I visited the robotics teaching lab of a technical college. They want a right hand, human in layout with four fingers and a thumb, for the small arms that their students program. They and two partner colleges would take 25 a year.

**What it must do**
- Hold 1.7 kg by a 32 mm handle, with the hand level, for as long as a lesson needs.
- Close on bars too thin to fill the hand, and pick up small things between thumb and fingertips.
- Cope with objects of any shape when the student sends only "open" or "close". Nobody will plan finger positions.
- Close in 3 s or less.
- Report how far it is closed as soon as it is switched on.
- Open and close from controls on the hand itself, without a computer. Its power must also be cut there.

**What it must fit**
- The arm's face is ISO 9409-1-31.5-4-M5.
- The arm gives 12 V at up to 1.5 A, and the drive may take 6 W continuously. Supply and RS-485 arrive on one four-way Micro-Fit 3.0 plug, and the bus must carry on to other devices.
- No more than 290 mm from the arm's face to the longest fingertip. The palm may be 90 mm wide and 70 mm thick.
- No more than 0.75 kg, since the arms are small.

**How it will be treated**
It works indoors, in dry rooms. Beginners will run its fingers into the bench, and that must not break them. The lab has a drill press and hand tools, and wants to change a damaged finger piece or a worn part itself.

**Our side**
We are a small prototype shop. There will be no moulds or press tools for this job, and one fitter builds each hand.

The designer's answer:

## What a 1.7 kg handle asks of the fingertips

The load weighs 1.7 × 9.81 = 16.7 N. With rubber on the tips and an assumed friction of 0.7, five tips must each press with 16.7 / (5 × 0.7) = 4.8 N. The pad lies about 24 mm from the last joint, so that joint needs 0.115 N m. The palm presses back and helps, but I size for the tips alone.

The other hard cases are a finger driven into the bench and a grasp held at stall.

## One command, any shape

| Choice | Taken | Alternative | Why it loses |
|---|---|---|---|
| Drive | one motor, one tendon through all digits | five motors | this size: 5 × 82 g = 410 g and 5 × 22 mm = 110 mm side by side. Smaller ones share 6 W, and need five spools, sensors and commands |
| Motor's direction | along the hand | across the palm | motor, spool and sensor are 92 mm long, over the 90 mm limit before any wall |
| Finger joints | cams rolling on each other, held by elastic cords | pinned hinges | a sideways knock goes straight into pin and eye |
| Tendon guides | ball bearings, except on the base pins | plain bores | I estimate that a fifth of the pull would reach the last finger, against three quarters |
| Wrist | three rubber posts | rigid flange | 21 mm shorter, but passes every knock straight on to the arm |

The tendon fixes only the sum of the joints' travel. When one finger meets the object, the others take what is left. Each finger has a spread joint and three rolling joints; the thumb has a base joint and two rolling ones. That makes 19.

## From 0.25 N m to five fingertips

The gearmotor gives 0.25 N m rated and 0.35 N m peak. Both tendon ends wind at a 3.1 mm radius, so each strand pulls 0.25 / 0.0031 / 2 = 40 N, or 56 N at peak. The 0.6 mm braid breaks at 500 N.

Round the handle the return cords take about 19 N and the bearings about 6 N. The remaining 15 N are an average; the last finger gets less.

| Axis | Needs | Gets |
|---|---|---|
| Last joint of each digit | 0.115 N m | 10 mm of tendon per 70° (1.22 rad): 15 N × 10 / 1.22 = 0.12 N m |
| Finger spread | about 0.02 N m against its elastic | pulleys of 3.8 and 2.5 mm radius: 1.3 mm × 40 N = 0.05 N m |
| Thumb base | its return cord; the grip runs mostly along its pin | 2 × 40 N × 3.8 mm = 0.3 N m before losses |

Travel is 3.75 turns, or 2 × 73 = 146 mm. The empty hand needs about 120 mm; the rest curls the fingers round a thin bar. At 90 rpm that takes 2.5 s.

## A spool that spares the gearhead

The strands pull the spool sideways with 81 N, and 113 N at peak. Many 22 mm gearheads allow only a few tens of newtons on the shaft. The spool therefore runs on two bearings of its own in one bracket, which share the pull, and a D-bore takes only torque from the shaft. Each tendon end has a grooved drum. A hood 0.4 mm over the crests keeps a slack 0.6 mm turn in its groove.

## Joints that part instead of breaking

Each link is two 4 mm plates with a 4 mm gap. Its cams have a 6.5 mm radius, and involute teeth stop them slipping. Half of two 40 N strands plus the cords' pull puts 56 N on each 3 mm track. With an effective modulus of about 1000 MPa that is √(56 × 1000 / (π × 3 × 3.25)) = 43 MPa. Peak gives 49 MPa, where I expect this nylon to yield near 80 MPa.

Two 2 mm polyurethane cords cross each joint. Their beads' seats lie 14.4 mm apart and the cord is 12.5 mm free, so it is 15 % stretched in the open hand. At the four fingers' knuckles it is 13 mm. A joint knocked sideways can stretch its cords and part.

In the links the tendon runs directly on the outer rings, in recesses with 0.3 mm of room, too little for it to slip down. In the palm it runs in brass sheaves bonded on bearings, so no printed face guides it. Only the base pins, where two wheels share 3.6 mm of height, have plain brass pulleys.

## Materials for 25 hands

| Pieces | Material | Process |
|---|---|---|
| Finger plates and roots | PA12 | powder printed, reamed |
| Fingertips, spool guard | PA12 | powder printed |
| Palm frame and plate | ABS | filament printed, reamed |
| Back cover | ABS | filament printed |
| Tip and palm pads | NBR | cut from sheet |
| Sleeves, spacers, pulleys, sheaves | brass C360 | turned |
| Vernier gear | brass C360 | turned, hobbed |
| Spool, magnet holder | aluminium 6061-T6 | turned; spool broached, holder hobbed |
| Motor bracket | aluminium 6061-T6 | milled |
| Adapter, flange, wrist plate | aluminium 6061-T6 | turned, milled |
| Adapter sleeve | acetal | turned |
| Boards | FR4 | etched, reflowed |

Without moulds, printing gives the finger plates teeth, side walls and cord channels in one piece. Reaming gives the fits that printing can't. Bearings, gearmotor, rubber posts, cord, pins, screws and connectors are bought.

## A wrist that gives

The posts stand on a 43 mm circle. The handle lies 117 mm beyond their feet, so the load alone makes 16.7 × 0.117 = 2.0 N m, or 2 × 2.0 / (3 × 0.0215) = 62 N on the worst post. I estimate 6° of tilt from that. The hand's own weight and the rubber's creep come on top, so it isn't shown that the wrist stays within its working range of 8°. The full tilt has to be worked out and measured, and the posts made stiffer if it is too much.

## Position, power and leads

One magnet turns with the spool. A second, geared 20:18, gains 40° a turn, so the two angles together tell nine turns apart at switch-on.

The supply socket lies between the wrist posts, with an eye for a cable tie below it. Two headers carry the bus on, and arrays clamp its lines against static. Two buttons work the hand, and a toggle cuts all power. A thermistor on the motor lowers the current limit from 0.64 A cold to 0.45 A. No wires enter the fingers.

## Building and mending

Links are built round their sleeves, then joined by their cords. Digits are pinned to the palm frame, the tendon is threaded, and the tips go on. The palm plate then shuts the pins in. Drive, board, cover and wrist follow.

One screw frees a fingertip and lays the tendon's turn open. Three M2 screws hold each link's plates together, so a link should come apart with the digit still on the palm, once its cords are out and the tendon is slack. A finger's root needs cover, board, drive and palm plate off.

## Check against the brief

| Target | Verdict |
|---|---|
| 1.7 kg on a 32 mm handle | to be tested: tips alone hold 5 × 5 × 0.7 = 17.5 N against 16.7 N, at average pull |
| Held for a lesson | to be tested: 0.45 A is the motor's continuous rating, reached at 77 °C; whether the ABS under the drive creeps at that heat must be tested too |
| Thin bars, small things | to be tested: 26 mm of spare tendon; thumb, index and middle finger meet in a pinch |
| Any shape on one command | to be tested: the shared tendon lets each finger close until it meets the object |
| Close in 3 s | met at rated speed: 2.5 s |
| Position at switch-on | met: nine turns told apart |
| Controls and cut-off on the hand | met |
| ISO face, plug, onward bus | met; the four M5 screws for the arm's face are not part of the hand |
| 12 V, 6 W continuous | open until the brake is chosen: the motor alone takes 0.45 A × 12 V = 5.4 W. Up to 7.7 W while cold is over the limit: unless that proves brief, the drive's current, brake included, must be capped at 6 / 12 = 0.5 A. The arm's 1.5 A is met without the brake: 0.64 A for the motor, under 0.1 A for the board |
| 290 mm long | met: 255 mm from the adapter's rim |
| Palm 90 × 70 mm | met: 80 × 61 mm |
| 0.75 kg | to be weighed: estimated at 0.6 kg, nearer 0.66 kg by adding up the pieces, both without brake and wire loop |
| Survives knocks | to be tested |
| Repair with hand tools | met for tips; cords and links to be tried; roots and tendon need a strip-down |

Weak spots, all still open:
- The cords use about half of the pull. They stretch by some 67 % in a well-bent joint, so they are wearing parts, and their life has to be tested.
- The small keeper bearings see 66 N at peak against a static rating of 74 N, with the joints bent about 70°. With both neighbouring joints at their full 90° it is 2 × 56 × sin 45° = 79 N before losses, over the rating. The peak current must come down, or a stronger bearing go in.
- There is no brake, so cutting the power can drop the load. The motor must get a brake that closes when power goes, with a release by hand for a trapped finger. Its length, weight and coil power have yet to be fitted under the cover, into 0.75 kg and into the 6 − 5.4 = 0.6 W that the motor leaves.
- The wrist has no hard stop, and the joints are open to dust; how soon it fouls their open bearings has to be tried. A hard knock could tear the rubber posts, so a steel wire loop from wrist plate to palm frame, slack within the 8°, must catch hand and load. Its path and its ends have yet to be worked out, and its strength has to be tested.
- The bus clamps still need a discharge test.

Holding the load without power and catching a hand torn off its posts are still missed: neither the brake nor the wire loop is in the model that follows, and I won't release the hand until both are.

design.py (build123d, millimetres) builds the pieces and their assembly, and ends with product, the parts list, where each made piece names the folder of its shop programs. Its other words: bodies: what moves as one, the first standing still; joins: how the copies of a body hold; joints: a tree, each at 0 in the pose drawn; stops: copies that meet at the end of a range; couples: gears, screws, belts and cables; springs: their two ends; cables: drawn only; order: each copy with the way it comes from, and how far; show: about six seconds of the product at work; stands: false if it is held, hung or bolted down; mounted: what a wall, door or bench holds; bends: pressed aside as the other moves; part_of: the larger machine; yearly: how many are made in a year; spec: the ratings, loads, sizes and flows of such a product; drives: what moves each axis; tools: tool points with their payload. Part 1 of 3:

FILE: design.py
"""Hand coordinates: X toward the little finger, Y from the adapter's face to the fingertips, Z out of the back.
Phalanx coordinates: x along the digit, y toward its back, z across; the origin lies midway between the cam centres."""

import functools
import math

from build123d import *


# ---------------------------------------------------------------- phalanges
CAM_R = 6.5
CAM_X = 4.5  # cam centres, each side of the phalanx's middle
HALF = CAM_X + CAM_R
PITCH = 2 * HALF
GAP, PLATE = 4, 4
SIDE = GAP / 2 + PLATE
RAIL, WAIST, HORN = 7, 6.6, 9.2  # height of the back at the far end, the middle and the near end
KEEPER, KEEPER_BOSS = (-1, -6.5), 3.6
AXLES = [(-CAM_X, 0), (CAM_X, 0), KEEPER]
TEETH, ADDENDUM, DEDENDUM, BACKLASH, TOOTH_W = 13, 0.8, 1, 0.15, 1.3  # module 1
PLAY = 0.25
TRACK_W = 3  # each of a joint's two cam tracks carries 56 N at rated torque and 73 N at peak: a Hertz pressure of 43 and 49 MPa
TRACK_EDGE = GAP / 2 + TOOTH_W + PLAY + TRACK_W
LOBE_R, LOBE_FOOT, LOBE_FACE, WALL_SLOPE = 8.8, 4, 8, 80  # the side wall that guides the next phalanx stands proud of the plate
LOBE_ARC, CHEEK_ARC, SHIELD_ARC = 102, 75, 72  # degrees: the side wall, the cheek that runs inside it, and its stub on an end phalanx
NUT_AF, NUT_DEEP = 4 + PLAY, 1.85  # for an ISO 4032 M2 nut or an ISO 7045 M2 head
BEAD, BEAD_D, CORD_D, CORD_Z = (2.1, 4.1), 3.4, 2, 4.2
THROAT_L, THROAT_SLIT = 3.6, 1.1  # each bead bears on a throat that closes round its cord
NOSE = [(HALF, 3.6), (10.7, -2), (8, -6.8), (2.4, -8.5)]  # front of the end phalanx
NAIL_ROOT, NAIL_END, TONGUE_TOP = 14, 20, 6.2
TIP_SCREW, TIP_THREAD, TIP_HEAD, TIP_PILOT = (14.8, 6.4), (1.8, 7), 3.4, 1.5  # top of its head; diameter, length: it bites on both sides of the lug
LUG_TOP = 3.7
TIP_LUG = [(9.1, -2), (10.4, -2), (13, 1.3), (15.8, 1.6), (16.8, 2.6), (16.8, LUG_TOP), (9.1, LUG_TOP)]  # the fingertip slides on to it
PAD_CENTRE, PAD_R, PAD_TURN, PAD_FRONT, PAD_T = (8.2, -3.8), 6, 67, 7, 1
ROOT_BACK, FINGER_PIVOT, THUMB_PIVOT = -8.8, -13, -19
HUB_LOW = -9
STOP_R, STOP_HALF = 3.3, 50  # the notch in a finger's hub for its spread stop
PEGS, FORK, ANCHOR, PEG_D, ELASTIC_T = [(-12.6, 3), (-10.6, -7.2)], (-16.5, -2.5), (-22.5, -4), 1.8, 1.5
THUMB_CORD, THUMB_CORD_RISE = 28, 12  # between its beads; it rises to pass over the barrel

# ---------------------------------------------------------------- tendon and pulleys
TENDON_D = 0.6  # braided UHMWPE, breaking load 500 N
PIN_D, PIN_SEAT, PIN_PRESS, LEAD_IN = 3, 3.05, 0.03, 0.4
AXLE_D, AXLE_SEAT = 2, 2.05
# In the digits the tendon runs on the outer rings of ball bearings: bore, outside diameter, width.
PULLEY_BEARING = (3, 7, 2)  # 683, static rating 130 N; 106 N at peak torque
RETURN_BEARING = (3, 7, 3)  # 683 ZZ, static rating 130 N; 113 N at peak torque
KEEPER_BEARING = (3, 6, 2)  # MR63, static rating 74 N; 66 N at peak torque
PULLEY_R, KEEPER_R = (PULLEY_BEARING[1] + TENDON_D) / 2, (KEEPER_BEARING[1] + TENDON_D) / 2
SLEEVE_D, SLEEVE_SEAT, SLEEVE_L, SLEEVE_LEAD = 2.98, 3, 8.2, 0.25
RING_BOSS, RING_GAP, DISC_GAP = 4.4, 0.3, 0.1  # what bears on an inner ring; room round and beside an outer ring
# width of the hub between two bearings, diameter of its disc, length
PULLEY_SPACER, ROOT_SPACER, PALM_SPACER = (0.5, 7.2, SLEEVE_L), (2, 7.2, SLEEVE_L), (0.4, RING_BOSS, 5.6)
ROW = 0.7  # the two strands run this far each side of a disc
LARGE_PULLEY, SMALL_PULLEY = (PULLEY_R, 8.4, PIN_SEAT), (2.5, 5.8, PIN_SEAT)  # tendon radius, outside diameter, bore; greased, on the five base pins
PULLEY_W, GROOVE_R, SLOT_W = 1.5, 0.5, 3.6
STACK = 0.8  # two pulleys on one pin lie this far each side of the tendon's level
PIVOT_OFFSET = (LARGE_PULLEY[0] - SMALL_PULLEY[0]) / 2  # a finger's pin stands off its middle, so that both strands run in at 4 degrees
LANE_END = 8
LEVEL = KEEPER[1] + KEEPER_R
UPPER, LOWER = LEVEL + STACK, LEVEL - STACK
# In the palm it runs in grooved sheaves that are bonded on the bearings, so that no printed face has to fit or to guide it.
SHEAVE_R, SHEAVE_D, SHEAVE_GROOVE_R = 4.4, 9.8, 0.75  # tendon radius, outside diameter
SHEAVE_BORE, SHEAVE_LEAD, SHEAVE_LIP = 7.03, 0.3, (6.3, 0.3)  # the lip stops the outer ring: bore, thickness
PAIR_ROW = (PALM_SPACER[0] + PULLEY_BEARING[2]) / 2  # two sheaves on one spacer lie this far each side of its middle
END_PLAY, PIN_PLAY = (0.3, 0.5), 0.3  # under and over a sheave, in whole layers; round a pin that lies in a printed seat
RING_SHOULDER, POST_R = (4.8, 0.8), 4  # a cone that meets only the inner ring: diameter, height
GUARD_R = (SHEAVE_D / 2 + 0.35, 6.5)
# X, Y, Z, and the angles between which a guard wall stands round the rim
PALM_PULLEYS = [(-11.5, 117.9, LOWER, -15, 55), (-11.5, 129.1, -2.8, -55, 80), (-0.6, 134.2, UPPER, 225, 325), (11.7, 127, LEVEL, 195, 315), (21, 119, LOWER, -70, 0), (-3.1, 103.3, -6, 100, 150)]
INDEX_PAIR = (-20.6, 136.4, -3.4, 205, 260)  # two on one pin, for the strands to and from the index
PEDESTAL_END = 95
PLINTH = [(-20, PEDESTAL_END), (3, PEDESTAL_END), (3, 112), (28, 112), (28, 140), (-20, 140)]  # the raised floor on which their posts stand
# One sheave lies under each drum of the spool, where the strand stays within about 4 degrees of the drum's groove.
DROP_X, DROP_SPAN, DROP_ZS, DROP_YAW = -17, 6.1, (-2, -3.6), 16.5  # the span is each side of the spool's hub
DROP_PIN_L, DROP_PIN_END, TUNNEL_D = 16, 9, 3
DROP_WELL = RETURN_BEARING[2] + sum(END_PLAY) + 2 * RING_SHOULDER[1]

# ---------------------------------------------------------------- digits on the palm
# hub X, Y; fan as drawn, spread wide and drawn together (degrees toward the little finger)
FINGERS = {"index": (-28, 145.5, -4, -22.5, -1), "middle": (-10, 156, 0.5, -7.5, 1), "ring": (8, 151.5, 4.5, 7.5, 0), "little": (26, 144.5, 5.5, 22.5, 1)}
THUMB_AT, THUMB_RISE, THUMB_RAKE, THUMB_ROLL = (-30.2, 115, -4.2), 15, 18, 8
THUMB_OFFSET = 3.4  # the thumb lies on the palm side of its pin, in line with the tendon
BARREL_R, BARREL = 4.6, (-7, 13)  # the thumb's hub along its pin
THUMB_ROW = 8.5  # its pulleys along that pin
BAY_STEP = (10.8, 6)  # from that pin to the wall that ends the thumb's swing, and down to the step over it
BAY_RELIEF = (3.5, 8)  # room for the root's keeper: ahead of the bay, from so far under the pin
GUIDE = (-21, THUMB_AT[1] + THUMB_ROW, -7.8)  # the pair that leads the tendon to the thumb
BEND = 90
THUMB_SWING = BEND + THUMB_RISE
# The empty hand, closed: joints of one digit stand where their ligaments balance one tension.
# Index and middle finger meet the thumb in a pinch at 18 N; the other two go on to the palm, at 24 N
CLOSED = {"thumb": (32, 32), "index": (41, 32, 32), "middle": (50, 42, 42), "ring": (71, 69, 69), "little": (71, 69, 68)}
SPOOL_TURN = 1350  # winds 73 mm of each end of the tendon: 60 mm close the empty hand, and the rest curls all four fingers round a thin bar

# ---------------------------------------------------------------- palm
LEFT, WRIST_Y, STEP_Y, NOTCH_Y = -38, 62, 90, 133
SEAM, PLATE_Z, SHELF_Z, HUB_SEAT, FLOOR_Z = 7, 3, 10.5, HUB_LOW - PLAY, KEEPER[1] - KEEPER_BOSS - PLAY
FRAME_WALL, WRIST_WALL, COVER_WALL = 2.4, 9, 1.8
FINGER_PIN_Z, PLATE_DOWEL_Z, THUMB_PIN_L = -15.5, -4, 30
FINGER_PIN_L, PULLEY_PIN_L, INDEX_PIN_L, GUIDE_PIN_L, PIN_GRIP = 26, 14, 20, 12, 2  # the thumb's pin stands out for pliers
PIN_ROOF, PIN_CAP = FINGER_PIN_Z + FINGER_PIN_L + LEAD_IN, (7, 13.4)  # the blind end of a finger pin's hole in the shelf; diameter and top of its cap
PALM_Z, HEEL_Y, PALM_SLOPE = -20, 110, 1 / 16  # the palm's face rises from the heel to the fingers
# Y, X of the seam, X of the heel's edge, size of the palm's bevel
FRAME_ROWS = [(WRIST_Y, 34.5, 35.5, 8), (82, 34.5, 35.5, 8), (HEEL_Y, 36, 42, 8), (135, 36, 42, 6.5), (148, 36, 42, 5.5), (170, 36, 42, 5)]
RIM_X, RIM_END = 37.5, 149  # the heel's rim beside the little finger
FRAME_FRONT = [(48, 137, 0), (36, 158, 4), (10, 163, 4), (-10, 167, 5), (-33, 157, 3), (-45, 141, 0)]
SHELF_FRONT = [(35.5, 158, 4), (10, 168, 3), (-11, 175, 5), (LEFT, 154, 4)]
PALM_PAD = [(-18, 8), (32, 8), (35, 46), (-10, 55), (-31, 45), (-29.5, 22), (-18, 22)]  # X, and up the slope from the heel
LEDGE = (-31, -5, 48, 2)  # under the encoder: X from, X to, Y of its end, Z of its underside
PLATE_SCREWS, PLATE_DOWELS, PLATE_BOSS = [(-31, 102), (29, 102), (30.5, 126), (1, 121)], [(-27, 95), (31, 110)], 4
PORT, PORT_MOUTH = (2.5, -3.5), (17, 11, 2)  # the oval mouth between the wrist posts: X, Z; length, width, depth
SOCKET_BODY, SOCKET_EARS, PORT_WALL = (6.9, 6.9, 14), (11, 4), 2  # Micro-Fit 3.0, 2 x 2, and the wall that it snaps into
LATCH_ROOM = (6, 8.5, 1)  # for the plug's latch: width, reach from the socket's axis, depth under the mouth's floor
TIE_EYE = (4, 1.6, 3)  # for a cable tie round the arm's lead: width, thickness, bridge
GRASP = (-1, 158, -34)  # middle of a 32 mm handle in the closed hand

# ---------------------------------------------------------------- back cover
DECK, HUMP_X, VALLEY_X = 20, -24.5, 0
# Y, X of the seam, height of the motor hump
COVER_ROWS = [(86, 34.5, 38), (110, 36, 38), (134, 36, 38), (138, 36, 37), (142, 36, 34.6), (158, 36, 23.4), (163, 36, 21), (184, 36, 21)]
WRIST_BLOCK = [(34.5, SEAM, 0), (27.5, 19, 1.5), (5, 31.5, 9), (-12, 38.5, 5), (HUMP_X, 38.5, 2.5), (LEFT, 20, 3), (LEFT, SEAM, 0)]
RIDGE_Y, END_Y = 90.5, 52
END_BLOCK = [(LEDGE[1], SEAM, 0), (LEDGE[1], 34, 1), (-13, 37.5, 3), (-23.5, 37.5, 2), (LEDGE[0], 27, 2), (LEDGE[0], SEAM, 0)]
GEAR_BLOCK, GEAR_BLOCK_Y = [(-3.5, 21, 0), (-16.5, 40, 1.5), (-23.5, 40, 1.5), (-33.5, 21, 0)], (87, 100.5)
# Z, then the brow from the little finger's side over the peak to the thumb's side
BROW_ROWS = [(0, (45, 156), (-11, 180.5), (-45, 152)), (12.5, (45, 156), (-11, 180.5), (-45, 152)), (15, (45, 154.5), (-11, 178.5), (-45, 150)), (42, (45, 118), (-14, 141), (-45, 115))]
GILLS, GILL_ARCH = [(-19, 0, 162.5, 2.4), (-25, -4, 157.3, 2.6), (-21.5, -8.5, 152.8, 1.6)], 1  # X from, X to, Y, width
VENT_X, VENT_Y, VENT_SKEW, VENT_PITCH, VENT_W, VENTS, LOUVRE_SINK = (-17.5, -8), 104.5, 15, 6, 4, 4, 0.6
BOSS_X, BOSS_Z, BOSS_YS, BOSS_LEAN, BOSS_D, BOSS_BORE = 5, 26, (113, 95.5), 58, 9.4, 6.6
SHROUD_X, SHROUD_YS, SHROUD_Z, HEADER_PITCH = 22, (111, 101), 28, 3
TOGGLE, TOGGLE_PIVOT, TOGGLE_THROW, TAG_Y = (14, 103.5), 10.5, 12, 1.5
DECK_SCREW, SHOULDER_SCREW, SIDE_SCREW = (24, 143, 19), (-33.5, 149, 14.5), (LEFT + 1.4, 94, 11.5)
HEEL_SCREW, HEEL_SCREW_LEAN = (33, 94.5, 11), 70  # on the little finger's side, square to the wall
COVER_GRIP, COVER_SEAT_R = 2, 3.9
SIDE_VENT, SIDE_VENT_SIZE = (-31.5, 83.5, 29), (7, 2.5)  # a slot in the wrist block's slope on the thumb's side
BOSS_BLEND, GEAR_BLOCK_BLEND = 0.8, 1

# ---------------------------------------------------------------- drive
MOTOR_AT = (-19, 90.6, 19.5)  # middle of the gearhead's face; drive coordinates: z along the shaft, y toward the back
MOTOR_D, GEAR_L, CAN_L, SHAFT_D, SHAFT_L, SHAFT_FLAT, PILOT_D, MOTOR_PCD = 22, 21.7, 32, 4, 12, 1.5, 12, 17
TERMINAL_X = 7.2
THERMISTOR = (-46, 8, 100, 120)  # on the motor's can: z, length, between two angles
BRACKET_W, BRACKET_L, BRACKET_TOP, BRACKET_BEVEL, FOOT_T, FACE_T, STAND_T = 25, 24.6, 12.5, 9, 3, 4.7, 4
BRACKET_LOW = SEAM - MOTOR_AT[2]
FOOT_SCREWS = [(x, BRACKET_L - 7.5) for x in (-9, 9)]
MOTOR_HEAD = (4.5, 2.5)  # of the gearhead's screws: diameter, height
BEARING, BEARING_SEAT, BEARING_Z, SHOULDER_D = (5, 11, 3), 10.99, BRACKET_L - STAND_T, 9.5  # open bearing 685 in an N7 seat
# The spool runs on two bearings of its own, so the gearhead gives torque and takes none of the tendon's pull.
NEAR_BEARING = (8, 12, 2.5)  # open bearing MR128; it floats in an H7 seat
NEAR_BEARING_Z, PILOT_SEAT = FACE_T - NEAR_BEARING[2], PILOT_D + 0.1  # the gearhead centres itself on the spool before it is screwed tight
# Each end of the tendon has a drum of its own, with a helical groove for six turns: 1.25 stay on, 3.75 work, and one takes up 39 mm of settling.
SPOOL_D, HUB_W, SPOOL_CORE, DRUM_D, DRUM_L = 11.5, 4.6, 5.6, 6.6, 5.5
DRUM_LEAD, DRUM_FLOOR, DRUM_FLANKS, DEAD_TURNS = 0.8, 0.5, 20, 1.25  # the groove's lead, floor width and included angle
DRUM_BREAK, DRUM_RELIEF = 0.2, (5.55, 1.2)  # the chamfer at its end; the tool's run-out beside hub and collar: diameter, width
HUB_Z = BEARING_Z - DRUM_L - HUB_W / 2
DRUM_START = HUB_Z - HUB_W / 2 - DRUM_L
D_BORE, D_BORE_FLAT = (6, SHAFT_L + 0.5), SHAFT_FLAT + 0.02  # broached; it slides on the shaft's flat: z from, z to
MOUTH_PILOT = (3.8, 6.6)  # the flat-bottomed hole that is reamed for the shaft's round part: diameter, z of its floor
BROACH_PILOT = (3.4, 0.25, 15)  # with room for the chips: diameter, off the axis, z of its point
WINDOW = (2.6, 5.6, 3.5)  # the two strands' holes in the foot: x, z each side of the hub, diameter
KNOT_D, KNOT_SLIT = 3, 1
HOOD_R, HOOD_EAR, HOOD_STRAP = (DRUM_D / 2 + 0.4, 5), 1, (6.8, 1.5)  # the strap over the hub: width, thickness
LEAD_EYE, LEAD_EYE_D, LEAD_EYE_Z, LEAD_EYE_L = (1.5, 12), (3.6, 6), HUB_Z - 1.7, 2  # on the spool guard, for the motor's and thermistor's leads
JOURNAL_D, JOURNAL_END = 5.005, BRACKET_L + 3  # k5
NEAR_JOURNAL_D, NEAR_COLLAR_D = 8.005, 9  # k5
HOLDER_D, HOLDER_Z, MAGNET = 7.7, (BRACKET_L + 0.5, BRACKET_L + 5.5), (6, 2.5)
# The second magnet gains 40 degrees on each turn of the spool, so the two angles tell nine turns apart.
GEAR_MODULE, HOLDER_TEETH, VERNIER_TEETH, GEAR_BACKLASH = 0.5, 20, 18, 0.05
VERNIER = (0, GEAR_MODULE * (HOLDER_TEETH + VERNIER_TEETH) / 2)
STUB_D, STUB_END, STUB_COLLAR = 2.95, BEARING_Z - 1.5, (4.5, BRACKET_L + 0.05)
CLIP, CLIP_Z = (2.3, 6, 0.6), BEARING_Z - 0.7  # DIN 6799 2.3
ENCODER_Z, ENCODER_SCREWS, ENCODER_LEAD = BRACKET_L + 8, [(-5.5, -9.3), (5.5, -9.3)], (-7.5, 0)
ENCODER_OUTLINE = [(9.5, -12.1), (9.5, 6.5), (4.8, 13.4)]  # one half

# ---------------------------------------------------------------- control board
BOARD_X, BOARD_Y, BOARD_Z, BOARD_T = (-4.5, 28), (72, 132), 9.5, 1.6
BOARD_SCREWS = [(x, y) for x in (BOARD_X[0] + 3.5, BOARD_X[1] - 3.5) for y in (BOARD_Y[0] + 3.5, BOARD_Y[1] - 3.5)]
SOCKETS = {"motor": (-0.5, 84.5, 2), "supply": (8.5, 84.5, 4), "buttons": (18.5, 82.5, 3), "sensors": (10.3, 76.5, 7)}  # X, Y, ways; no two are alike
SOCKET_H, PLUG_H = 6, 7.5
BOARD_NOTCH = (2.5, 9)  # round the lug of the cover's heel screw: depth, length

# ---------------------------------------------------------------- wrist
ADAPTER_D, NECK_D, FLANGE_D = 50, 47, 60
ADAPTER_TOP, NECK_TOP, FLANGE_TOP, WRIST_PLATE_TOP = 12, 23, 35, 41
REGISTER, ISO_PCD, ISO_HOLE, DOWEL_D, DOWEL_ANGLE = (40, 3), 31.5, 5.5, 5, 0  # ISO 9409-1-31.5-4-M5
SPIGOT_D, SPIGOT_TOP, POCKET_D, POCKET_Z, LIP = 20, 23, 52, 27, 2
ADAPTER_BORE, ISO_SINK, SLIP = 10, (9, 5.2), 0.05
# The 5 m6 dowel is 0.012 to 0.032 tight in the flange's 4.98 H7 seat, and is pressed down to its shoulder; the hole behind lets the air out
DOWEL_L, DOWEL_SEAT, DOWEL_DEEP, DOWEL_VENT = 12, 4.98, 8, 3
DOWEL_PILOT = (4.8, 8.6)  # the flat-bottomed hole that is reamed: diameter, depth
SLEEVE_BAND = (0.3, 2)  # the raised band at the top of the white sleeve: height, width
ADAPTER_CORE, ADAPTER_FOOT, SLEEVE_PRESS = 43, (45, 1.5), 0.08  # the metal inside the white sleeve
GRUB_LEVEL, GRUB_ANGLE, GRUB_L, GRUB_POINT = 17.5, -94, 16, 8  # the last is the radius at which the cone points end
GRUB_GROOVE = (15, 16.5, 17.5)  # a V: diameter and edges of its floor; it lies 0.5 under the screws, which draw the flange down
SEAM_BREAK = 0.2  # the edges between flange and wrist plate
KEYWAY_ANGLE, KEYWAY_W, KEYWAY_DEEP = -52, 4, 2
TIE_PCD, TIE_ANGLE, TIE_SEAT = 33, -30, 20
POST_PCD, POST_ANGLE, POST_H, POST_D, POST_CAP = 43, -73, 17, 9.5, (12, 1.5)
WRIST_TILT = 8  # the rubber's working range, without a stop; the rated load, held level, takes 6 degrees

HAND, FLIP = Rot(90, 0, 0), Rot(180, 0, 0)
LOW = (Align.CENTER, Align.CENTER, Align.MIN)
HIGH = (Align.CENTER, Align.CENTER, Align.MAX)


# ================================================================ shared shapes
def polar(radius, degrees, centre=(0, 0)):
    return (centre[0] + radius * math.cos(math.radians(degrees)), centre[1] + radius * math.sin(math.radians(degrees)))


def block(x0, x1, y0, y1, z0, z1):
    return Solid.make_box(x1 - x0, y1 - y0, z1 - z0, Plane((x0, y0, z0)))


def rod(d, start, length, way=(0, 0, 1)):
    return Solid.make_cylinder(d / 2, length, Plane(start, z_dir=way))


def blended(corners, plane):
    """A closed outline through corners (a, b, blend); each corner is rounded over its blend length."""
    points = [plane.from_local_coords(c[:2]) for c in corners]
    ends = [[p + (points[(k + s) % len(points)] - p).normalized() * corners[k][2] for s in (-1, 1)] for k, p in enumerate(points)]
    edges = []
    for k, (before, after) in enumerate(ends):
        if corners[k][2]:
            edges.append(Edge.make_bezier(before, points[k], after))
        edges.append(Edge.make_line(after, ends[(k + 1) % len(ends)][0]))
    return Wire(edges)


def inset(corners, wall):
    """The room inside an anticlockwise section. Its last side is the open one, and moves outward."""
    if not wall:
        return corners
    points = [Vector(c[:2]) for c in corners]
    normals = [Vector(0, 0, 1).cross(b - a).normalized() for a, b in zip(points, points[1:] + points[:1])]
    walls = [wall] * (len(points) - 1) + [-0.5]
    moved = []
    for k, p in enumerate(points):
        m, n, a, b = normals[k - 1], normals[k], walls[k - 1], walls[k]
        turn = m.cross(n).Z
        moved.append((p.X + (a * n.Y - b * m.Y) / turn, p.Y + (b * m.X - a * n.X) / turn, 0.8 * corners[k][2]))
    return moved


def lofted(sections):
    """A solid through sections (Y, corners) across the hand."""
    return Solid.make_loft([blended(corners, Plane.XZ.offset(-y)) for y, corners in sections], ruled=True)


def slab(corners, z0, z1):
    return Solid.extrude(Face(blended(corners, Plane.XY.offset(z0))), (0, 0, z1 - z0))


def swept(profile, start, arc):
    """A section (radius, z) turned about z through an arc, from the angle start."""
    with BuildPart() as body:
        with BuildSketch(Plane(Rot(0, 0, start) * Plane.XZ.location)):
            Polygon(*profile, align=None)
        revolve(axis=Axis.Z, revolution_arc=arc)
    return body.part


def sector(inner, outer, start, end, height):
    """A piece of a ring on z = 0, between two angles."""
    return swept([(inner, 0), (outer, 0), (outer, height), (inner, height)], start, end - start)


def pin_hole(d, depth):
    """A hole along z with a lead-in at z = 0."""
    return turned([(0, 0), (d / 2 + LEAD_IN, 0), (d / 2, LEAD_IN), (d / 2, depth), (0, depth)])


def turned(profile):
    """A round body about z from its half section (radius, z)."""
    with BuildPart() as body:
        with BuildSketch(Plane.XZ):
            Polygon(*profile, align=None)
        revolve(axis=Axis.Z)
    return body.part


# ================================================================ places in the hand
def finger_place(x, y, fan):
    return Pos(x, y, 0) * Rot(0, 0, -fan) * Plane.YZ.location * Pos(-FINGER_PIVOT, 0, 0)


THUMB_PIN = Pos(THUMB_AT) * Rot(0, THUMB_RISE, 0) * Rot(-90, 0, 0)  # z along the pin, the thumb toward -x
THUMB = Pos(THUMB_AT) * Rot(0, THUMB_RISE, 0) * Pos(0, 0, -THUMB_OFFSET) * Rot(0, 0, 180 - THUMB_RAKE) * Rot(THUMB_ROLL, 0, 0) * Pos(-THUMB_PIVOT, 0, 0)
ROOTS = {**{name: finger_place(*f[:3]) for name, f in FINGERS.items()}, "thumb": THUMB}
OUTWARD = {name: 1 if f[3] > 0 else -1 for name, f in FINGERS.items()}
PIVOTS = {name: tuple((ROOTS[name] * Pos(FINGER_PIVOT, 0, side * PIVOT_OFFSET)).position)[:2] for name, side in OUTWARD.items()}
JOINT_NAMES = {name: ("knuckle", "end") if name == "thumb" else ("knuckle", "mid", "end") for name in ROOTS}
LAST = {name: len(joints) for name, joints in JOINT_NAMES.items()}
PHALANGES = {(name, k): root * Pos(k * PITCH, 0, 0) for name, root in ROOTS.items() for k in range(LAST[name] + 1)}
DRIVE = Pos(MOTOR_AT) * Rot(90, 0, 0)
POSTS = [polar(POST_PCD / 2, POST_ANGLE + 120 * k) for k in range(3)]
BOSSES = [Pos(BOSS_X, y, BOSS_Z) * Rot(0, BOSS_LEAN, 0) for y in BOSS_YS]
THUMB_BEAD = Pos(-BEAD[0], BEAD[1], CORD_Z) * Rot(0, 0, 180) * Rot(0, -THUMB_CORD_RISE, 0)  # in the thumb's root; x along the return cord
TIP_SEAT = Pos(TIP_SCREW) * Rot(-90, 0, 0)  # in an end phalanx; z out of the nail
PALM_FACE = Pos(0, HEEL_Y, PALM_Z) * Rot(math.degrees(math.atan(PALM_SLOPE)), 0, 0)
PORT_FACE = Pos(PORT[0], WRIST_Y + PORT_MOUTH[2], PORT[1]) * Rot(90, 0, 0)
# z runs along the pins that lie in the frame
DROPS = [Pos(DROP_X, MOTOR_AT[1] - HUB_Z - way * DROP_SPAN, z) * Rot(0, 0, -DROP_YAW) * Plane.YZ.location * Pos(SHEAVE_R, 0, 0) for way, z in zip((-1, 1), DROP_ZS)]
GUIDE_PAIR = Pos(GUIDE) * Rot(90, 0, 0)
DROP_PIN_ENDS = [drop * Pos(0, 0, DROP_PIN_END) * FLIP for drop in DROPS]
THUMB_PIN_END = Pos(THUMB_AT[0], NOTCH_Y + PIN_GRIP, THUMB_AT[2]) * Rot(90, 0, 0)
COVER_SCREWS = [Pos(DECK_SCREW), Pos(SHOULDER_SCREW), Pos(SIDE_SCREW) * Rot(0, -90, 0), Pos(HEEL_SCREW) * Rot(0, HEEL_SCREW_LEAN, 0)]


# ================================================================ digits
@functools.cache
def tooth(teeth, pitch_r, tip_r, foot_r, backlash):
    """One involute tooth of 20 degrees, pointing along x from the wheel's centre."""
    base = pitch_r * math.cos(math.radians(20))
    involute = lambda r: math.tan(math.acos(base / r)) - math.acos(base / r)
    half = lambda r: math.degrees(math.pi / (2 * teeth) - backlash / (2 * pitch_r) + involute(pitch_r) - involute(r))
    flanks = [[polar(r, s * half(r)) for r in (base, pitch_r, tip_r)] for s in (1, -1)]
    with BuildSketch() as sketch:
        with BuildLine():
            for flank in flanks:
                ThreePointArc(*flank)
            Line(flanks[0][2], flanks[1][2])
            Polyline(flanks[0][0], polar(foot_r, half(base)), polar(foot_r, -half(base)), flanks[1][0])
        make_face()
    return sketch.sketch


def throat(length):
    """A cord's way along x from its bead. The cord is stretched thin to pass the slit."""
    with BuildPart() as way:
        with BuildSketch(Plane.YZ):
            Circle(CORD_D / 2)
            Rectangle(THROAT_SLIT, SIDE, align=(Align.CENTER, Align.MIN))
        extrude(amount=length)
    return way.part


def cord_channel(way):
    """A ligament's channel from its bead to one end of the plate. A lip keeps the cord in; the mouth flares for the bent joint."""
    low, high, start = BEAD[1] - CORD_D / 2 - 0.05, BEAD[1] + CORD_D / 2 + 0.05, BEAD[0] + THROAT_L
    corners = [(start, low), (HALF - 3.5, low), (HALF + 1, low - 2.3), (HALF + 1, high), (start, high)]
    with BuildPart() as channel:
        add(slab([(way * x, y, 0) for x, y in corners], CORD_Z - CORD_D / 2 - 0.05, SIDE))
        add(block(-PITCH, PITCH, high - 0.7, high, SIDE - 0.8, SIDE), mode=Mode.SUBTRACT)
        add(throat(THROAT_L).moved(Pos(way * BEAD[0], BEAD[1], CORD_Z) * Rot(0, 0, 90 - 90 * way)))
    return channel.part


BEARINGS = {"Pulley bearing": PULLEY_BEARING, "Return bearing": RETURN_BEARING, "Keeper bearing": KEEPER_BEARING}
SPACERS = {"Pulley spacer": PULLEY_SPACER, "Root spacer": ROOT_SPACER, "Palm spacer": PALM_SPACER}
CAM_PAIR, KEEPER_PAIR, BARE = ("Pulley spacer", "Pulley bearing"), ("Pulley spacer", "Keeper bearing"), ("Plain sleeve", None)
# sleeve and bearings on the three axles of each kind of phalanx
CARRIES = {"root": (BARE, CAM_PAIR, ("Root spacer", "Keeper bearing")), "thumb": (BARE, CAM_PAIR, KEEPER_PAIR),
           "middle": (CAM_PAIR, CAM_PAIR, KEEPER_PAIR), "end": (CAM_PAIR, ("Plain sleeve", "Return bearing"), KEEPER_PAIR)}


def ring_face(sleeve, bearing):
    """From the middle of an axle to the outer face of its bearings."""
    if sleeve in SPACERS:
        return SPACERS[sleeve][0] / 2 + BEARINGS[bearing][2]
    return BEARINGS[bearing][2] / 2 if bearing else 0


def lane():
    """A strand's way through a finger's root, in x and z. At the pivot its wall guards the pulley's rim."""
    with BuildSketch() as way:
        Polygon((FINGER_PIVOT, 1.5), (LANE_END, 1.5), (LANE_END, GAP / 2), (FINGER_PIVOT, SMALL_PULLEY[1] / 2 + PIVOT_OFFSET + PLAY), align=None)
    return way.sketch


@functools.cache
def side_plate(kind):
    """The right plate of a "root", "thumb", "middle" or "end" phalanx. From inside out: teeth, cam track, side wall."""
    cams = {"root": [1], "thumb": [1], "middle": [1, -1], "end": [-1]}[kind]
    flare = (LOBE_R - CAM_R) / math.tan(math.radians(WALL_SLOPE))
    crest = [(LOBE_R, LOBE_FACE - 0.3), (LOBE_R - 0.3, LOBE_FACE), (LOBE_FOOT + 1.5, LOBE_FACE), (LOBE_FOOT, SIDE)]
    with BuildPart() as plate:
        with BuildSketch(Plane.XY.offset(GAP / 2)) as outline:
            with BuildLine():
                if kind == "end":
                    Polyline((HALF - 0.6, RAIL), (NAIL_ROOT, RAIL), (NAIL_ROOT, 4.8), NOSE[0])
                    Spline(*NOSE)
                    Polyline(NOSE[-1], (NOSE[-1][0], -CAM_R), (-CAM_X, -CAM_R))
                else:
                    Polyline((HALF - 0.6, RAIL), (HALF, RAIL - 0.6), (HALF, 0))
                    RadiusArc((HALF, 0), (CAM_X, -CAM_R), CAM_R)
                    Line((CAM_X, -CAM_R), (-CAM_X, -CAM_R))
                if -1 not in cams:
                    Polyline((-CAM_X, -CAM_R), (ROOT_BACK, -CAM_R), (ROOT_BACK, WAIST), (CAM_X + 2, WAIST), (HALF - 0.6, RAIL))
                else:
                    RadiusArc((-CAM_X, -CAM_R), (-HALF, 0), CAM_R)
                    Line((-HALF, 0), (-HALF, RAIL + PLAY))
                    ThreePointArc((-HALF, RAIL + PLAY), (-HALF - 0.9, HORN - 0.8), (0.4 - HALF, HORN))
                    ThreePointArc((0.4 - HALF, HORN), (2, WAIST), (HALF - 0.6, RAIL))
            make_face()
            with Locations(KEEPER):
                Circle(KEEPER_BOSS)
        extrude(amount=PLATE)
        if kind == "end":  # the side wall's stub ends at the nose
            with Locations(AXLES[1]):
                add(swept(crest + [(LOBE_R, SIDE)], -LOBE_ARC, SHIELD_ARC))
            extrude(outline.sketch, amount=LOBE_FACE, mode=Mode.INTERSECT)
        for way in cams:
            centre = (way * CAM_X, 0)
            with BuildSketch(Plane.XY.offset(GAP / 2)):
                with Locations((way * (CAM_X + 4.3), 1.9 if way > 0 else 0.5)):
                    Rectangle(8, 10, align=(Align.CENTER, Align.MAX))
                with Locations(centre):
                    Circle(CAM_R - DEDENDUM, mode=Mode.SUBTRACT)
            extrude(amount=TOOTH_W + PLAY, mode=Mode.SUBTRACT)
            with BuildSketch(Plane.XY.offset(GAP / 2)):
                with Locations(centre):
                    with PolarLocations(0, 3, -2.25 * 360 / TEETH if way > 0 else 180 - 0.25 * 360 / TEETH, 3 * 360 / TEETH):
                        add(tooth(TEETH, CAM_R, CAM_R + ADDENDUM, CAM_R - DEDENDUM - 0.5, BACKLASH))
            extrude(amount=TOOTH_W)
        if 1 in cams:  # the track's outer part, and the side wall
            with Locations(AXLES[1]):
                add(swept(crest + [(CAM_R, SIDE), (CAM_R, TRACK_EDGE + 0.2), (LOBE_R, TRACK_EDGE + 0.2 + flare)], -LOBE_ARC, LOBE_ARC))
        if -1 in cams:  # the track's outer part, on a cheek that slopes like the side wall of the phalanx before
            inner = 2 * CAM_R - LOBE_R
            with Locations(AXLES[0]):
                add(swept([(inner - 1, SIDE), (CAM_R, SIDE), (CAM_R, TRACK_EDGE), (inner, TRACK_EDGE + flare)], 180, CHEEK_ARC))
        if kind == "root":  # the lane in which a strand runs in from the pivot's pulley
            with BuildSketch(Plane.XZ.offset(-LEVEL - SLOT_W / 2)):
                add(lane())
            extrude(amount=HALF, mode=Mode.SUBTRACT)
        if kind == "end":  # a flank for the return bearing, and half of the fingertip's lug
            add(rod(2 * PULLEY_R + 1, (*AXLES[1], RETURN_BEARING[2] / 2 + PLAY), PLAY))
            add(slab([(*corner, 0) for corner in TIP_LUG], 0.1, GAP / 2))
            add(rod(TIP_THREAD[0] + PLAY, TIP_SCREW, TIP_THREAD[1] + 0.1, (0, -1, 0)), mode=Mode.SUBTRACT)
        with Locations(KEEPER):  # the keeper's recess is open toward the palm
            add(sector(SLEEVE_SEAT / 2, KEEPER_BOSS + RING_GAP, 180, 360, ring_face(*CARRIES[kind][2]) + PLAY), mode=Mode.SUBTRACT)
        for at, (sleeve, bearing) in zip(AXLES, CARRIES[kind]):  # the outer ring runs in a recess too narrow for the tendon; a boss bears on the inner ring
            face = ring_face(sleeve, bearing)
            if bearing:
                add(rod(BEARINGS[bearing][1] + 2 * RING_GAP, at, face + PLAY), mode=Mode.SUBTRACT)
            add(rod(RING_BOSS, (*at, face), SIDE - NUT_DEEP - face))
        with Locations(*AXLES):
            Hole(SLEEVE_SEAT / 2)
        for way in cams:
            add(cord_channel(way), mode=Mode.SUBTRACT)
        if kind == "thumb":
            add(throat(HALF).moved(THUMB_BEAD), mode=Mode.SUBTRACT)
        with Locations(BEAD, (-BEAD[0], BEAD[1])):
            Hole(BEAD_D / 2)
        with BuildSketch(Plane.XY.offset(SIDE)):  # each pocket takes a nut or a head
            with Locations(*AXLES):
                RegularPolygon(NUT_AF / 2, 6, major_radius=False)
        extrude(amount=-NUT_DEEP, mode=Mode.SUBTRACT)
    return plate.part


def left_plate(kind):
    with BuildPart() as plate:
        mirror(side_plate(kind), Plane.XY)
    return plate.part


def make_phalanx_right():
    return side_plate("middle")


def make_phalanx_left():
    return left_plate("middle")


def make_end_right():
    return side_plate("end")


def make_end_left():
    return left_plate("end")


def make_root_plate():
    return side_plate("root")


def make_thumb_plate():
    return side_plate("thumb")


def tendon_mouth(side):
    """The slots in a finger's hub: one for each pulley, which stops it in line with the pin, and a mouth for both strands."""
    with BuildPart() as mouth:
        with BuildSketch(Plane.XZ.offset(-LEVEL)):
            add(lane())
            mirror(about=Plane.XZ)
            Rectangle(-2 * FINGER_PIVOT, GAP)
        extrude(amount=SLOT_W / 2, both=True)
        for (_, outside, _), level in ((LARGE_PULLEY, LOWER), (SMALL_PULLEY, UPPER)):
            with BuildSketch(Plane.XZ.offset(-level)):
                with Locations((FINGER_PIVOT - SIDE, side * PIVOT_OFFSET)):
                    SlotCenterToCenter(2 * SIDE, outside + 2 * PLAY)
            extrude(amount=SLOT_W / 2 - STACK, both=True)
    return mouth.part


def peg():
    """A headed peg along z for an eye of the spread elastic."""
    r, neck = PEG_D / 2, ELASTIC_T + 0.2
    return turned([(0, -1), (r, -1), (r, neck), (r + 0.6, neck + 0.1), (r + 0.6, neck + 0.7), (r, neck + 1), (0, neck + 1)])


def finger_root(side):
    """The left plate of a root phalanx, with the hub that turns on the spread pin and houses two pulleys."""
    with BuildPart() as root:
        add(block(FINGER_PIVOT, ROOT_BACK, HUB_LOW, WAIST, -SIDE, SIDE))
        with BuildSketch(Plane.XZ.offset(-WAIST)):
            with Locations((FINGER_PIVOT, 0)):
                Circle(SIDE)
                Rectangle(SIDE, 2 * SIDE, align=(Align.MAX, Align.CENTER), mode=Mode.INTERSECT)
        extrude(amount=WAIST - HUB_LOW)
        add(tendon_mouth(side), mode=Mode.SUBTRACT)
        add(left_plate("root"))
        with Locations(Pos(FINGER_PIVOT, PLATE_Z - PLAY, side * PIVOT_OFFSET) * Rot(-90, 0, 0)):
            add(sector(STOP_R, SIDE + 1, 180 - STOP_HALF, 180 + STOP_HALF, WAIST), mode=Mode.SUBTRACT)
        with Locations(Pos(FINGER_PIVOT, WAIST, side * PIVOT_OFFSET) * Rot(90, 0, 0)):
            add(pin_hole(PIN_D + 0.1, WAIST - HUB_LOW), mode=Mode.SUBTRACT)
        with Locations(*[Pos(x, y, side * SIDE) * Rot(90 - 90 * side, 0, 0) for x, y in PEGS]):
            add(peg())
    return root.part


def make_radial_root():
    return finger_root(-1)


def make_ulnar_root():
    return finger_root(1)


def make_thumb_root():
    """The left plate of the thumb's root, with a slanted barrel on the base pin."""
    pin = THUMB.inverse() * THUMB_PIN
    with BuildPart() as root:
        with BuildSketch(Plane.YZ.offset(ROOT_BACK)):
            Rectangle(2 * WAIST, 2 * SIDE)
        with BuildSketch(Plane(pin * Rot(0, -90, 0))):
            with Locations((sum(BARREL) / 2, 0)):
                Rectangle(BARREL[1] - BARREL[0] - 2, 2 * BARREL_R - 1)
        loft()
        add(block(-BAY_STEP[1] - 2 * PLAY, SIDE, BARREL_R, PITCH, -PITCH, PITCH).moved(pin), mode=Mode.SUBTRACT)  # the web between plate and barrel clears the bay's step
        add(rod(2 * BARREL_R, (0, 0, BARREL[0]), BARREL[1] - BARREL[0]).moved(pin))
        add(block(THUMB_PIVOT + 4.8, ROOT_BACK, -HALF, HALF, SIDE, HALF), mode=Mode.SUBTRACT)  # this flat rests on the palm plate's stop
        add(rod(2 * BARREL_R, (0, 0, THUMB_ROW), BARREL[1] - THUMB_ROW).moved(pin))  # the eye beyond the pulleys, and the cheek that carries it
        add(block(THUMB_PIVOT, ROOT_BACK, -HALF, 0, GAP / 2, SIDE))
        add(block(-HALF, HALF, -HALF, HALF, BARREL[1], PITCH).moved(pin), mode=Mode.SUBTRACT)
        add(block(-5, 6, -7, 7, THUMB_ROW - SLOT_W / 2, THUMB_ROW + SLOT_W / 2).moved(pin), mode=Mode.SUBTRACT)
        add(block(THUMB_PIVOT + 6, ROOT_BACK, -12, LEVEL, -GAP / 2, GAP / 2), mode=Mode.SUBTRACT)  # the tendon's way
        add(block(0, THUMB_CORD, -1.2, 1.2, -CORD_D / 2, SIDE).moved(THUMB_BEAD), mode=Mode.SUBTRACT)  # the return cord's groove
        add(left_plate("thumb"))
        with Locations(pin * Rot(0, 0, THUMB_SWING) * THUMB_PIN.inverse() * GUIDE_PAIR):  # web and plate clear the guide sheaves at the end of the swing
            Cylinder(GUARD_R[0], PALM_SPACER[2] + 2 * END_PLAY[1], mode=Mode.SUBTRACT)
        add(rod(PIN_D + 0.1, (0, 0, BARREL[0]), BARREL[1] - BARREL[0]).moved(pin), mode=Mode.SUBTRACT)
    return root.part


def pad_line(out, front):
    """The face of a fingertip's pad, or a line that lies so far outside it."""
    r, (x, y) = PAD_R + out, PAD_CENTRE
    corner = polar(r, PAD_TURN - 90, PAD_CENTRE)
    with BuildLine() as line:
        Line((NOSE[-1][0], y - r), (x, y - r))
        RadiusArc((x, y - r), corner, -r)
        Line(corner, polar(front, PAD_TURN, corner))
    return line.wire()


def make_fingertip():
    """Nail and core of the pad, with a tongue that guards the return bearing. One screw frees it, and lays the tendon's turn open."""
    core = pad_line(0, PAD_FRONT + 1)
    with BuildPart() as tip:
        with BuildSketch():
            with BuildLine():
                Polyline((NAIL_ROOT, RAIL), (NAIL_ROOT, 4.8), NOSE[0])
                Spline(*NOSE)
                Line(NOSE[-1], core @ 0)
                add(core)
                Line(core @ 1, (18.8, 2.3))
                ThreePointArc((18.8, 2.3), (NAIL_END - 0.2, 4.3), (18.6, 6.2))
                Line((18.6, 6.2), (NAIL_ROOT, RAIL))
            make_face()
        extrude(amount=SIDE + 1, both=True)
        with BuildSketch(Plane.XZ):
            RectangleRounded(2 * NAIL_END, 2 * SIDE, 2.5)
        extrude(amount=HALF, both=True, mode=Mode.INTERSECT)
        add(block(TIP_LUG[0][0], NAIL_ROOT, LUG_TOP, TONGUE_TOP, -1.9, 1.9))
        with BuildSketch():
            Polygon(*TIP_LUG, align=None)
            offset(amount=0.2, kind=Kind.INTERSECTION)
        extrude(amount=GAP / 2 + 0.1, both=True, mode=Mode.SUBTRACT)
        with BuildSketch(Plane.XZ.offset(-TONGUE_TOP)):
            Polygon((2.5, -0.7), (6, -0.9), (7.5, -1.9), (NAIL_ROOT, -1.9), (NAIL_ROOT, 1.9), (7.5, 1.9), (6, 0.9), (2.5, 0.7), align=None)
        extrude(amount=TONGUE_TOP - PULLEY_R - 0.7)
        with Locations(TIP_SEAT):
            CounterSinkHole(TIP_PILOT / 2, TIP_HEAD / 2, TIP_THREAD[1], 90)
            with Locations((0, 0, -TIP_THREAD[1])):
                Cone(TIP_PILOT / 2 - 0.6, TIP_PILOT / 2, 0.6, align=HIGH, mode=Mode.SUBTRACT)
    return tip.part


def make_tip_pad():
    """A strip of white rubber, bonded round the fingertip."""
    inner, outer = pad_line(0, PAD_FRONT), pad_line(PAD_T, PAD_FRONT)
    with BuildPart() as pad:
        with BuildSketch():
            with BuildLine():
                add([inner, outer])
                for end in (0, 1):
                    Line(inner @ end, outer @ end)
            make_face()
        extrude(amount=SIDE, both=True)
    return pad.part


def sleeve(length):
    with BuildPart() as tube:
        Cylinder(SLEEVE_D / 2, length)
        chamfer(tube.edges().filter_by(GeomType.CIRCLE), SLEEVE_LEAD)
        Hole(AXLE_SEAT / 2)
    return tube.part


def spacer(hub, disc, length):
    """A sleeve for two bearings. Its hub lies between their inner rings, and its disc parts the two strands of the tendon."""
    with BuildPart() as part:
        Cylinder(RING_BOSS / 2, hub)
        Cylinder(disc / 2, hub - 2 * DISC_GAP)
        Hole(AXLE_SEAT / 2)
        add(sleeve(length))
    return part.part


def make_plain_sleeve():
    return sleeve(SLEEVE_L)


def make_pulley_spacer():
    return spacer(*PULLEY_SPACER)


def make_root_spacer():
    return spacer(*ROOT_SPACER)


def make_palm_spacer():
    return spacer(*PALM_SPACER)


def groove(tendon_r, radius):
    """The ring that a round-bottomed groove takes out of a wheel."""
    with BuildPart() as ring:
        with BuildSketch(Plane.XZ):
            with Locations((tendon_r - TENDON_D / 2 + radius + 1, 0)):
                SlotCenterToCenter(2, 2 * radius)
        revolve(axis=Axis.Z)
    return ring.part


def pulley(tendon_r, outside, bore):
    with BuildPart() as wheel:
        Cylinder(outside / 2, PULLEY_W)
        add(groove(tendon_r, GROOVE_R), mode=Mode.SUBTRACT)
        Hole(bore / 2)
    return wheel.part


def sheave(width):
    """A grooved tyre for a bearing of this width, whose middle lies at z = 0."""
    half, bore, rim, lip = width / 2, SHEAVE_BORE / 2, SHEAVE_D / 2, SHEAVE_LIP[0] / 2
    top = half + SHEAVE_LIP[1]
    with BuildPart() as tyre:
        add(turned([(bore + SHEAVE_LEAD, -half), (rim, -half), (rim, top), (lip, top), (lip, half), (bore, half), (bore, SHEAVE_LEAD - half)]))
        add(groove(SHEAVE_R, SHEAVE_GROOVE_R), mode=Mode.SUBTRACT)
    return tyre.part


def make_wide_sheave():
    return sheave(RETURN_BEARING[2])


def make_narrow_sheave():
    return sheave(PULLEY_BEARING[2])


def make_large_pulley():
    return pulley(*LARGE_PULLEY)


def make_small_pulley():
    return pulley(*SMALL_PULLEY)

def make_spread_elastic():
    """An endless ring, folded round the palm's peg and twisted into a Y, with one end over each peg of the finger's hub."""
    fork, strand = Vector(FORK), 0.4
    eye_r = PEG_D / 2 + strand - 0.05
    with BuildPart() as elastic:
        with Locations(*PEGS, ANCHOR):
            Torus(eye_r, strand)
        for eye, d in ((PEGS[0], 1.2), (PEGS[1], 1.2), (ANCHOR, ELASTIC_T)):
            way = Vector(eye) - fork
            add(rod(d, fork, way.length - eye_r + 0.1, way))
        add(rod(2, (*FORK, -ELASTIC_T / 2 - 0.05), ELASTIC_T + 0.1))
    return elastic.part


def make_cord(length):
    """Polyurethane cord with a bead melted on each end, drawn stretched along x."""
    with BuildPart() as cord:
        Cylinder(CORD_D / 2, length, rotation=(0, 90, 0))
        with GridLocations(length, 0, 2, 1):
            Sphere(BEAD_D / 2, rotation=(0, 90, 0))
    return cord.part


# ================================================================ palm
@functools.cache
def palm_skin(wall=0.0):
    def section(y, seam, heel, bevel):
        low = PALM_Z + PALM_SLOPE * max(y - HEEL_Y, 0)
        return [(LEFT, SEAM, 0), (LEFT, low + bevel, bevel / 2.5), (LEFT + bevel, low, bevel / 4), (heel - bevel, low, bevel / 4), (heel, low + bevel, bevel / 2.5), (heel, -3, 3), (seam, SEAM, 0)]

    return lofted([(row[0], inset(section(*row), wall)) for row in FRAME_ROWS[: 4 if wall else None]])


# each upright sheave of the palm, with the width of its bearing or spacer, and the diameter and length of its pin
UPRIGHTS = [*[(p, RETURN_BEARING[2], PIN_D, PULLEY_PIN_L) for p in PALM_PULLEYS], (INDEX_PAIR, PALM_SPACER[2], AXLE_D, INDEX_PIN_L)]


def shoulder_post(length):
    """A post along z, with the shoulder for a bearing's inner ring at z = 0."""
    r, height = RING_SHOULDER[0] / 2, RING_SHOULDER[1]
    return turned([(0, 0), (r, 0), (r + height, height), (POST_R, height), (POST_R, length), (0, length)])


def well(width):
    """The well for sheaves on a lying pin, open toward y. Its floor keeps a slack tendon in their grooves."""
    with BuildPart() as room:
        with BuildSketch():
            with Locations((0, 10)):
                SlotCenterToCenter(20, 2 * GUARD_R[0], rotation=90)
        extrude(amount=width / 2, both=True)
    return room.part


def drop_well():
    """The well for one sheave under the spool, with a shoulder in each wall and a shaft for the strand."""
    half = DROP_WELL / 2 - RING_SHOULDER[1]
    with BuildPart() as room:
        add(well(DROP_WELL))
        with Locations(Pos(0, 0, half), FLIP * Pos(0, 0, half)):
            add(shoulder_post(POST_R), mode=Mode.SUBTRACT)
        add(rod(2 * WINDOW[0], (-SHEAVE_R, GUARD_R[0] / 2, 0), 20, (0, 1, 0)))
    return room.part


def port():
    """The oval mouth in the wrist's face, with a notch for the plug's latch; the cut-out for the socket in its floor, and room behind that for the socket's ears."""
    (w, h, _), (span, ear) = SOCKET_BODY, SOCKET_EARS
    with BuildPart() as cut:
        for depth, z in ((PORT_MOUTH[2], 0), (PORT_MOUTH[2] + PORT_WALL - WRIST_WALL, -PORT_WALL)):
            with BuildSketch(Plane.XY.offset(z)):
                SlotOverall(*PORT_MOUTH[:2])
            extrude(amount=depth)
        with BuildSketch():
            Rectangle(w + PLAY, h + PLAY)
            Rectangle(span + PLAY, ear + PLAY)
        extrude(amount=-PORT_WALL)
        with BuildSketch(Plane.XY.offset(-LATCH_ROOM[2])):
            Rectangle(*LATCH_ROOM[:2], align=(Align.CENTER, Align.MAX))
        extrude(amount=LATCH_ROOM[2] + PORT_MOUTH[2])
    return cut.part


def insert_hole(thread, length, room=1.5):
    """The hole for a heat-set insert under z = 0, with room for the screw's tip."""
    return turned([(0, 0), (thread / 2 + 0.5, 0), (thread / 2 + 0.5, -length), (thread / 2 + 0.2, -length), (thread / 2 + 0.2, -length - room), (0, -length - room)])


def make_palm_frame():
    """A tray that carries the digits, the tendon's pulleys, the drive and the wrist posts."""
    tx, ty, tz = THUMB_AT
    mx, my, _ = MOTOR_AT
    bay, stop, step = tx + BARREL_R + 0.5, tx + BAY_STEP[0], tz - BAY_STEP[1]
    pair = PALM_SPACER[2] + 2 * END_PLAY[0]
    keyhole = THUMB * THUMB_BEAD * Pos(THUMB_CORD, 0, 0) * Rot(0, 0, 180)
    with BuildPart() as room:
        add(palm_skin(FRAME_WALL))
        add(block(-50, 50, 0, WRIST_Y + WRIST_WALL, -30, 30), mode=Mode.SUBTRACT)
        add(block(-50, mx + BRACKET_W / 2, 0, PEDESTAL_END, -30, 30), mode=Mode.SUBTRACT)  # the drive's pedestal
        add(block(-50, stop + FRAME_WALL, ty + BARREL[0] - 5, 140, -30, 30), mode=Mode.SUBTRACT)  # the thumb's cheeks
        add(rod(2 * PLATE_BOSS, (keyhole.position.X, keyhole.position.Y, -30), 60), mode=Mode.SUBTRACT)  # a boss round its cord's keyhole
        add(slab([(*corner, 0) for corner in PLINTH], -30, FLOOR_Z), mode=Mode.SUBTRACT)
        for x, y in PLATE_SCREWS + PLATE_DOWELS:  # a boss beside a side wall runs into it as a rib
            add(block(-50 if x < -20 else x - PLATE_BOSS, 50 if x > 20 else x + PLATE_BOSS, y - PLATE_BOSS, y + PLATE_BOSS, -30, 30), mode=Mode.SUBTRACT)
    with BuildPart() as frame:
        add(palm_skin())
        add(slab([(-45, 0, 0), (50, 0, 0), *FRAME_FRONT], -30, 30), mode=Mode.INTERSECT)
        add(room.part, mode=Mode.SUBTRACT)
        add(block(-50, 50, STEP_Y, 180, PLATE_Z, 30), mode=Mode.SUBTRACT)
        add(block(-50, RIM_X, NOTCH_Y, 180, FLOOR_Z, 30), mode=Mode.SUBTRACT)
        with BuildSketch(Plane.YZ.offset(RIM_X)):
            Polygon((NOTCH_Y, PLATE_Z), (RIM_END - 6, -2), (RIM_END, FLOOR_Z), (180, FLOOR_Z), (180, PLATE_Z), align=None)
        extrude(amount=10, mode=Mode.SUBTRACT)
        add(block(*LEDGE[:3], WRIST_Y, LEDGE[3], SEAM))
        add(post_lug(0))
        for x, y in POSTS:
            add(insert_hole(4, 6).moved(Pos(x, WRIST_Y, -y) * Rot(90, 0, 0)), mode=Mode.SUBTRACT)
        add(port().moved(PORT_FACE), mode=Mode.SUBTRACT)
        width, slot, bridge = TIE_EYE
        with Locations(Pos(PORT[0] - width / 2, WRIST_Y, PALM_Z) * Plane.YZ.location):
            add(sector(bridge, bridge + slot, -10, 100, width), mode=Mode.SUBTRACT)
        # thumb bay, its pin, its guide pulleys and the keyhole of its return cord
        add(lofted([(ty + y, [(-50, -30, 0), (stop, -30, 0), (stop, step, 0), (bay, step, 0), (bay, 10, 0), (-50, 10, 0)]) for y in (BARREL[0] - PLAY, BARREL[1] + PLAY)]), mode=Mode.SUBTRACT)
        add(block(-50, stop, ty, ty + BARREL[1] + BAY_RELIEF[0], -30, tz - BAY_RELIEF[1]), mode=Mode.SUBTRACT)
        add(pin_hole(PIN_SEAT, THUMB_PIN_L - PIN_GRIP).moved(THUMB_PIN_END * Pos(0, 0, PIN_GRIP)), mode=Mode.SUBTRACT)
        add(well(pair).moved(GUIDE_PAIR), mode=Mode.SUBTRACT)
        add(block(0, SIDE, FLOOR_Z - GUIDE[2], 20, -pair / 2, pair / 2).moved(GUIDE_PAIR), mode=Mode.SUBTRACT)
        with BuildSketch(Plane(GUIDE_PAIR)):
            with Locations((0, 10)):
                SlotCenterToCenter(20, AXLE_D + PIN_PLAY, rotation=90)
        extrude(amount=GUIDE_PIN_L / 2 + PLAY, both=True, mode=Mode.SUBTRACT)
        with BuildSketch(Plane((*INDEX_PAIR[:2], FLOOR_Z))):  # the index's pulleys and their strand cut the cheek's corner
            SlotCenterPoint((GUARD_R[0] / 2, 0), (0, 0), 2 * GUARD_R[0])
        extrude(amount=SEAM - FLOOR_Z, mode=Mode.SUBTRACT)
        with Locations(keyhole):
            add(rod(BEAD_D, (0, 0, -BEAD_D / 2), 15), mode=Mode.SUBTRACT)
            add(throat(THUMB_CORD / 2), mode=Mode.SUBTRACT)
        # seats and pins of the fingers, anchors of the spread elastics
        for name, (x, y) in PIVOTS.items():
            s = OUTWARD[name]
            at = ROOTS[name] * Pos(*ANCHOR, s * (SIDE + ELASTIC_T + 0.2))
            add(block(-2.5, 2.5, FLOOR_Z - ANCHOR[1] - 1, 2.2, min(0, 2 * s), max(0, 2 * s)).moved(at))
            add(peg().moved(at * Rot(90 + 90 * s, 0, 0)))
            add(rod(9, (x, y, FLOOR_Z), HUB_SEAT - FLOOR_Z))
            add(pin_hole(PIN_D - PIN_PRESS, HUB_SEAT - FINGER_PIN_Z).moved(Pos(x, y, HUB_SEAT) * FLIP), mode=Mode.SUBTRACT)
        # each sheave has a post, a shoulder for its inner ring, and a guard that keeps a slack tendon in its groove
        for (x, y, z, *guard), width, d, length in UPRIGHTS:
            face = z - width / 2 - END_PLAY[0]
            with Locations((x, y, FLOOR_Z)):
                add(sector(POST_R - 1, GUARD_R[1], *guard, face - RING_SHOULDER[1] - FLOOR_Z))
                add(sector(*GUARD_R, *guard, z + width / 2 + END_PLAY[1] - FLOOR_Z))
            with Locations(Pos(x, y, face) * FLIP):
                add(shoulder_post(face - FLOOR_Z))
                add(pin_hole(d - PIN_PRESS, face - z + length / 2), mode=Mode.SUBTRACT)
        # wells, pins and ways out of the two sheaves under the spool
        with Locations(*DROPS):
            add(drop_well(), mode=Mode.SUBTRACT)
            add(rod(PIN_D + PIN_PLAY, (0, 0, DROP_PIN_END - DROP_PIN_L), DROP_PIN_L + PIN_GRIP), mode=Mode.SUBTRACT)
        add(block(POST_R, SHEAVE_D, -GUARD_R[0], 20, -DROP_WELL / 2, DROP_WELL / 2).moved(DROPS[0]), mode=Mode.SUBTRACT)
        for drop in DROPS:
            add(rod(TUNNEL_D, (0, 0.4 - SHEAVE_R, 0), PEDESTAL_END + 2 - drop.position.Y, (1, 0, 0)).moved(drop), mode=Mode.SUBTRACT)
        with Locations(*[(mx + x, my - z, SEAM) for x, z in FOOT_SCREWS], *[(x, y, PLATE_Z) for x, y in PLATE_SCREWS]):
            add(insert_hole(3, 4), mode=Mode.SUBTRACT)
        with Locations(*[Pos(x, y, PLATE_Z) * FLIP for x, y in PLATE_DOWELS]):
            add(pin_hole(PIN_D - PIN_PRESS, PLATE_Z - PLATE_DOWEL_Z), mode=Mode.SUBTRACT)
    return frame.part


def make_palm_pad():
    # Rubber sheet, bonded where the fingers press an object against the palm
    with BuildPart() as pad:
        with BuildSketch() as outline:
            Polygon(*PALM_PAD, align=None)
            fillet(outline.vertices(), 3)
        extrude(amount=PAD_T)
    return pad.part


def post_lug(play):
    """The frame's upright for the wrist post on the back."""
    x, z, r = POSTS[0][0], -POSTS[0][1], 5 + play
    with BuildPart() as lug:
        with BuildSketch(Plane.XZ.offset(-WRIST_Y)):
            with Locations((x, z)):
                Circle(r)
            Polygon((x - r - 5, SEAM), (x + r + 16, SEAM), (x + r, z), (x - r, z), align=None)
        extrude(amount=-WRIST_WALL - play)
    return lug.part
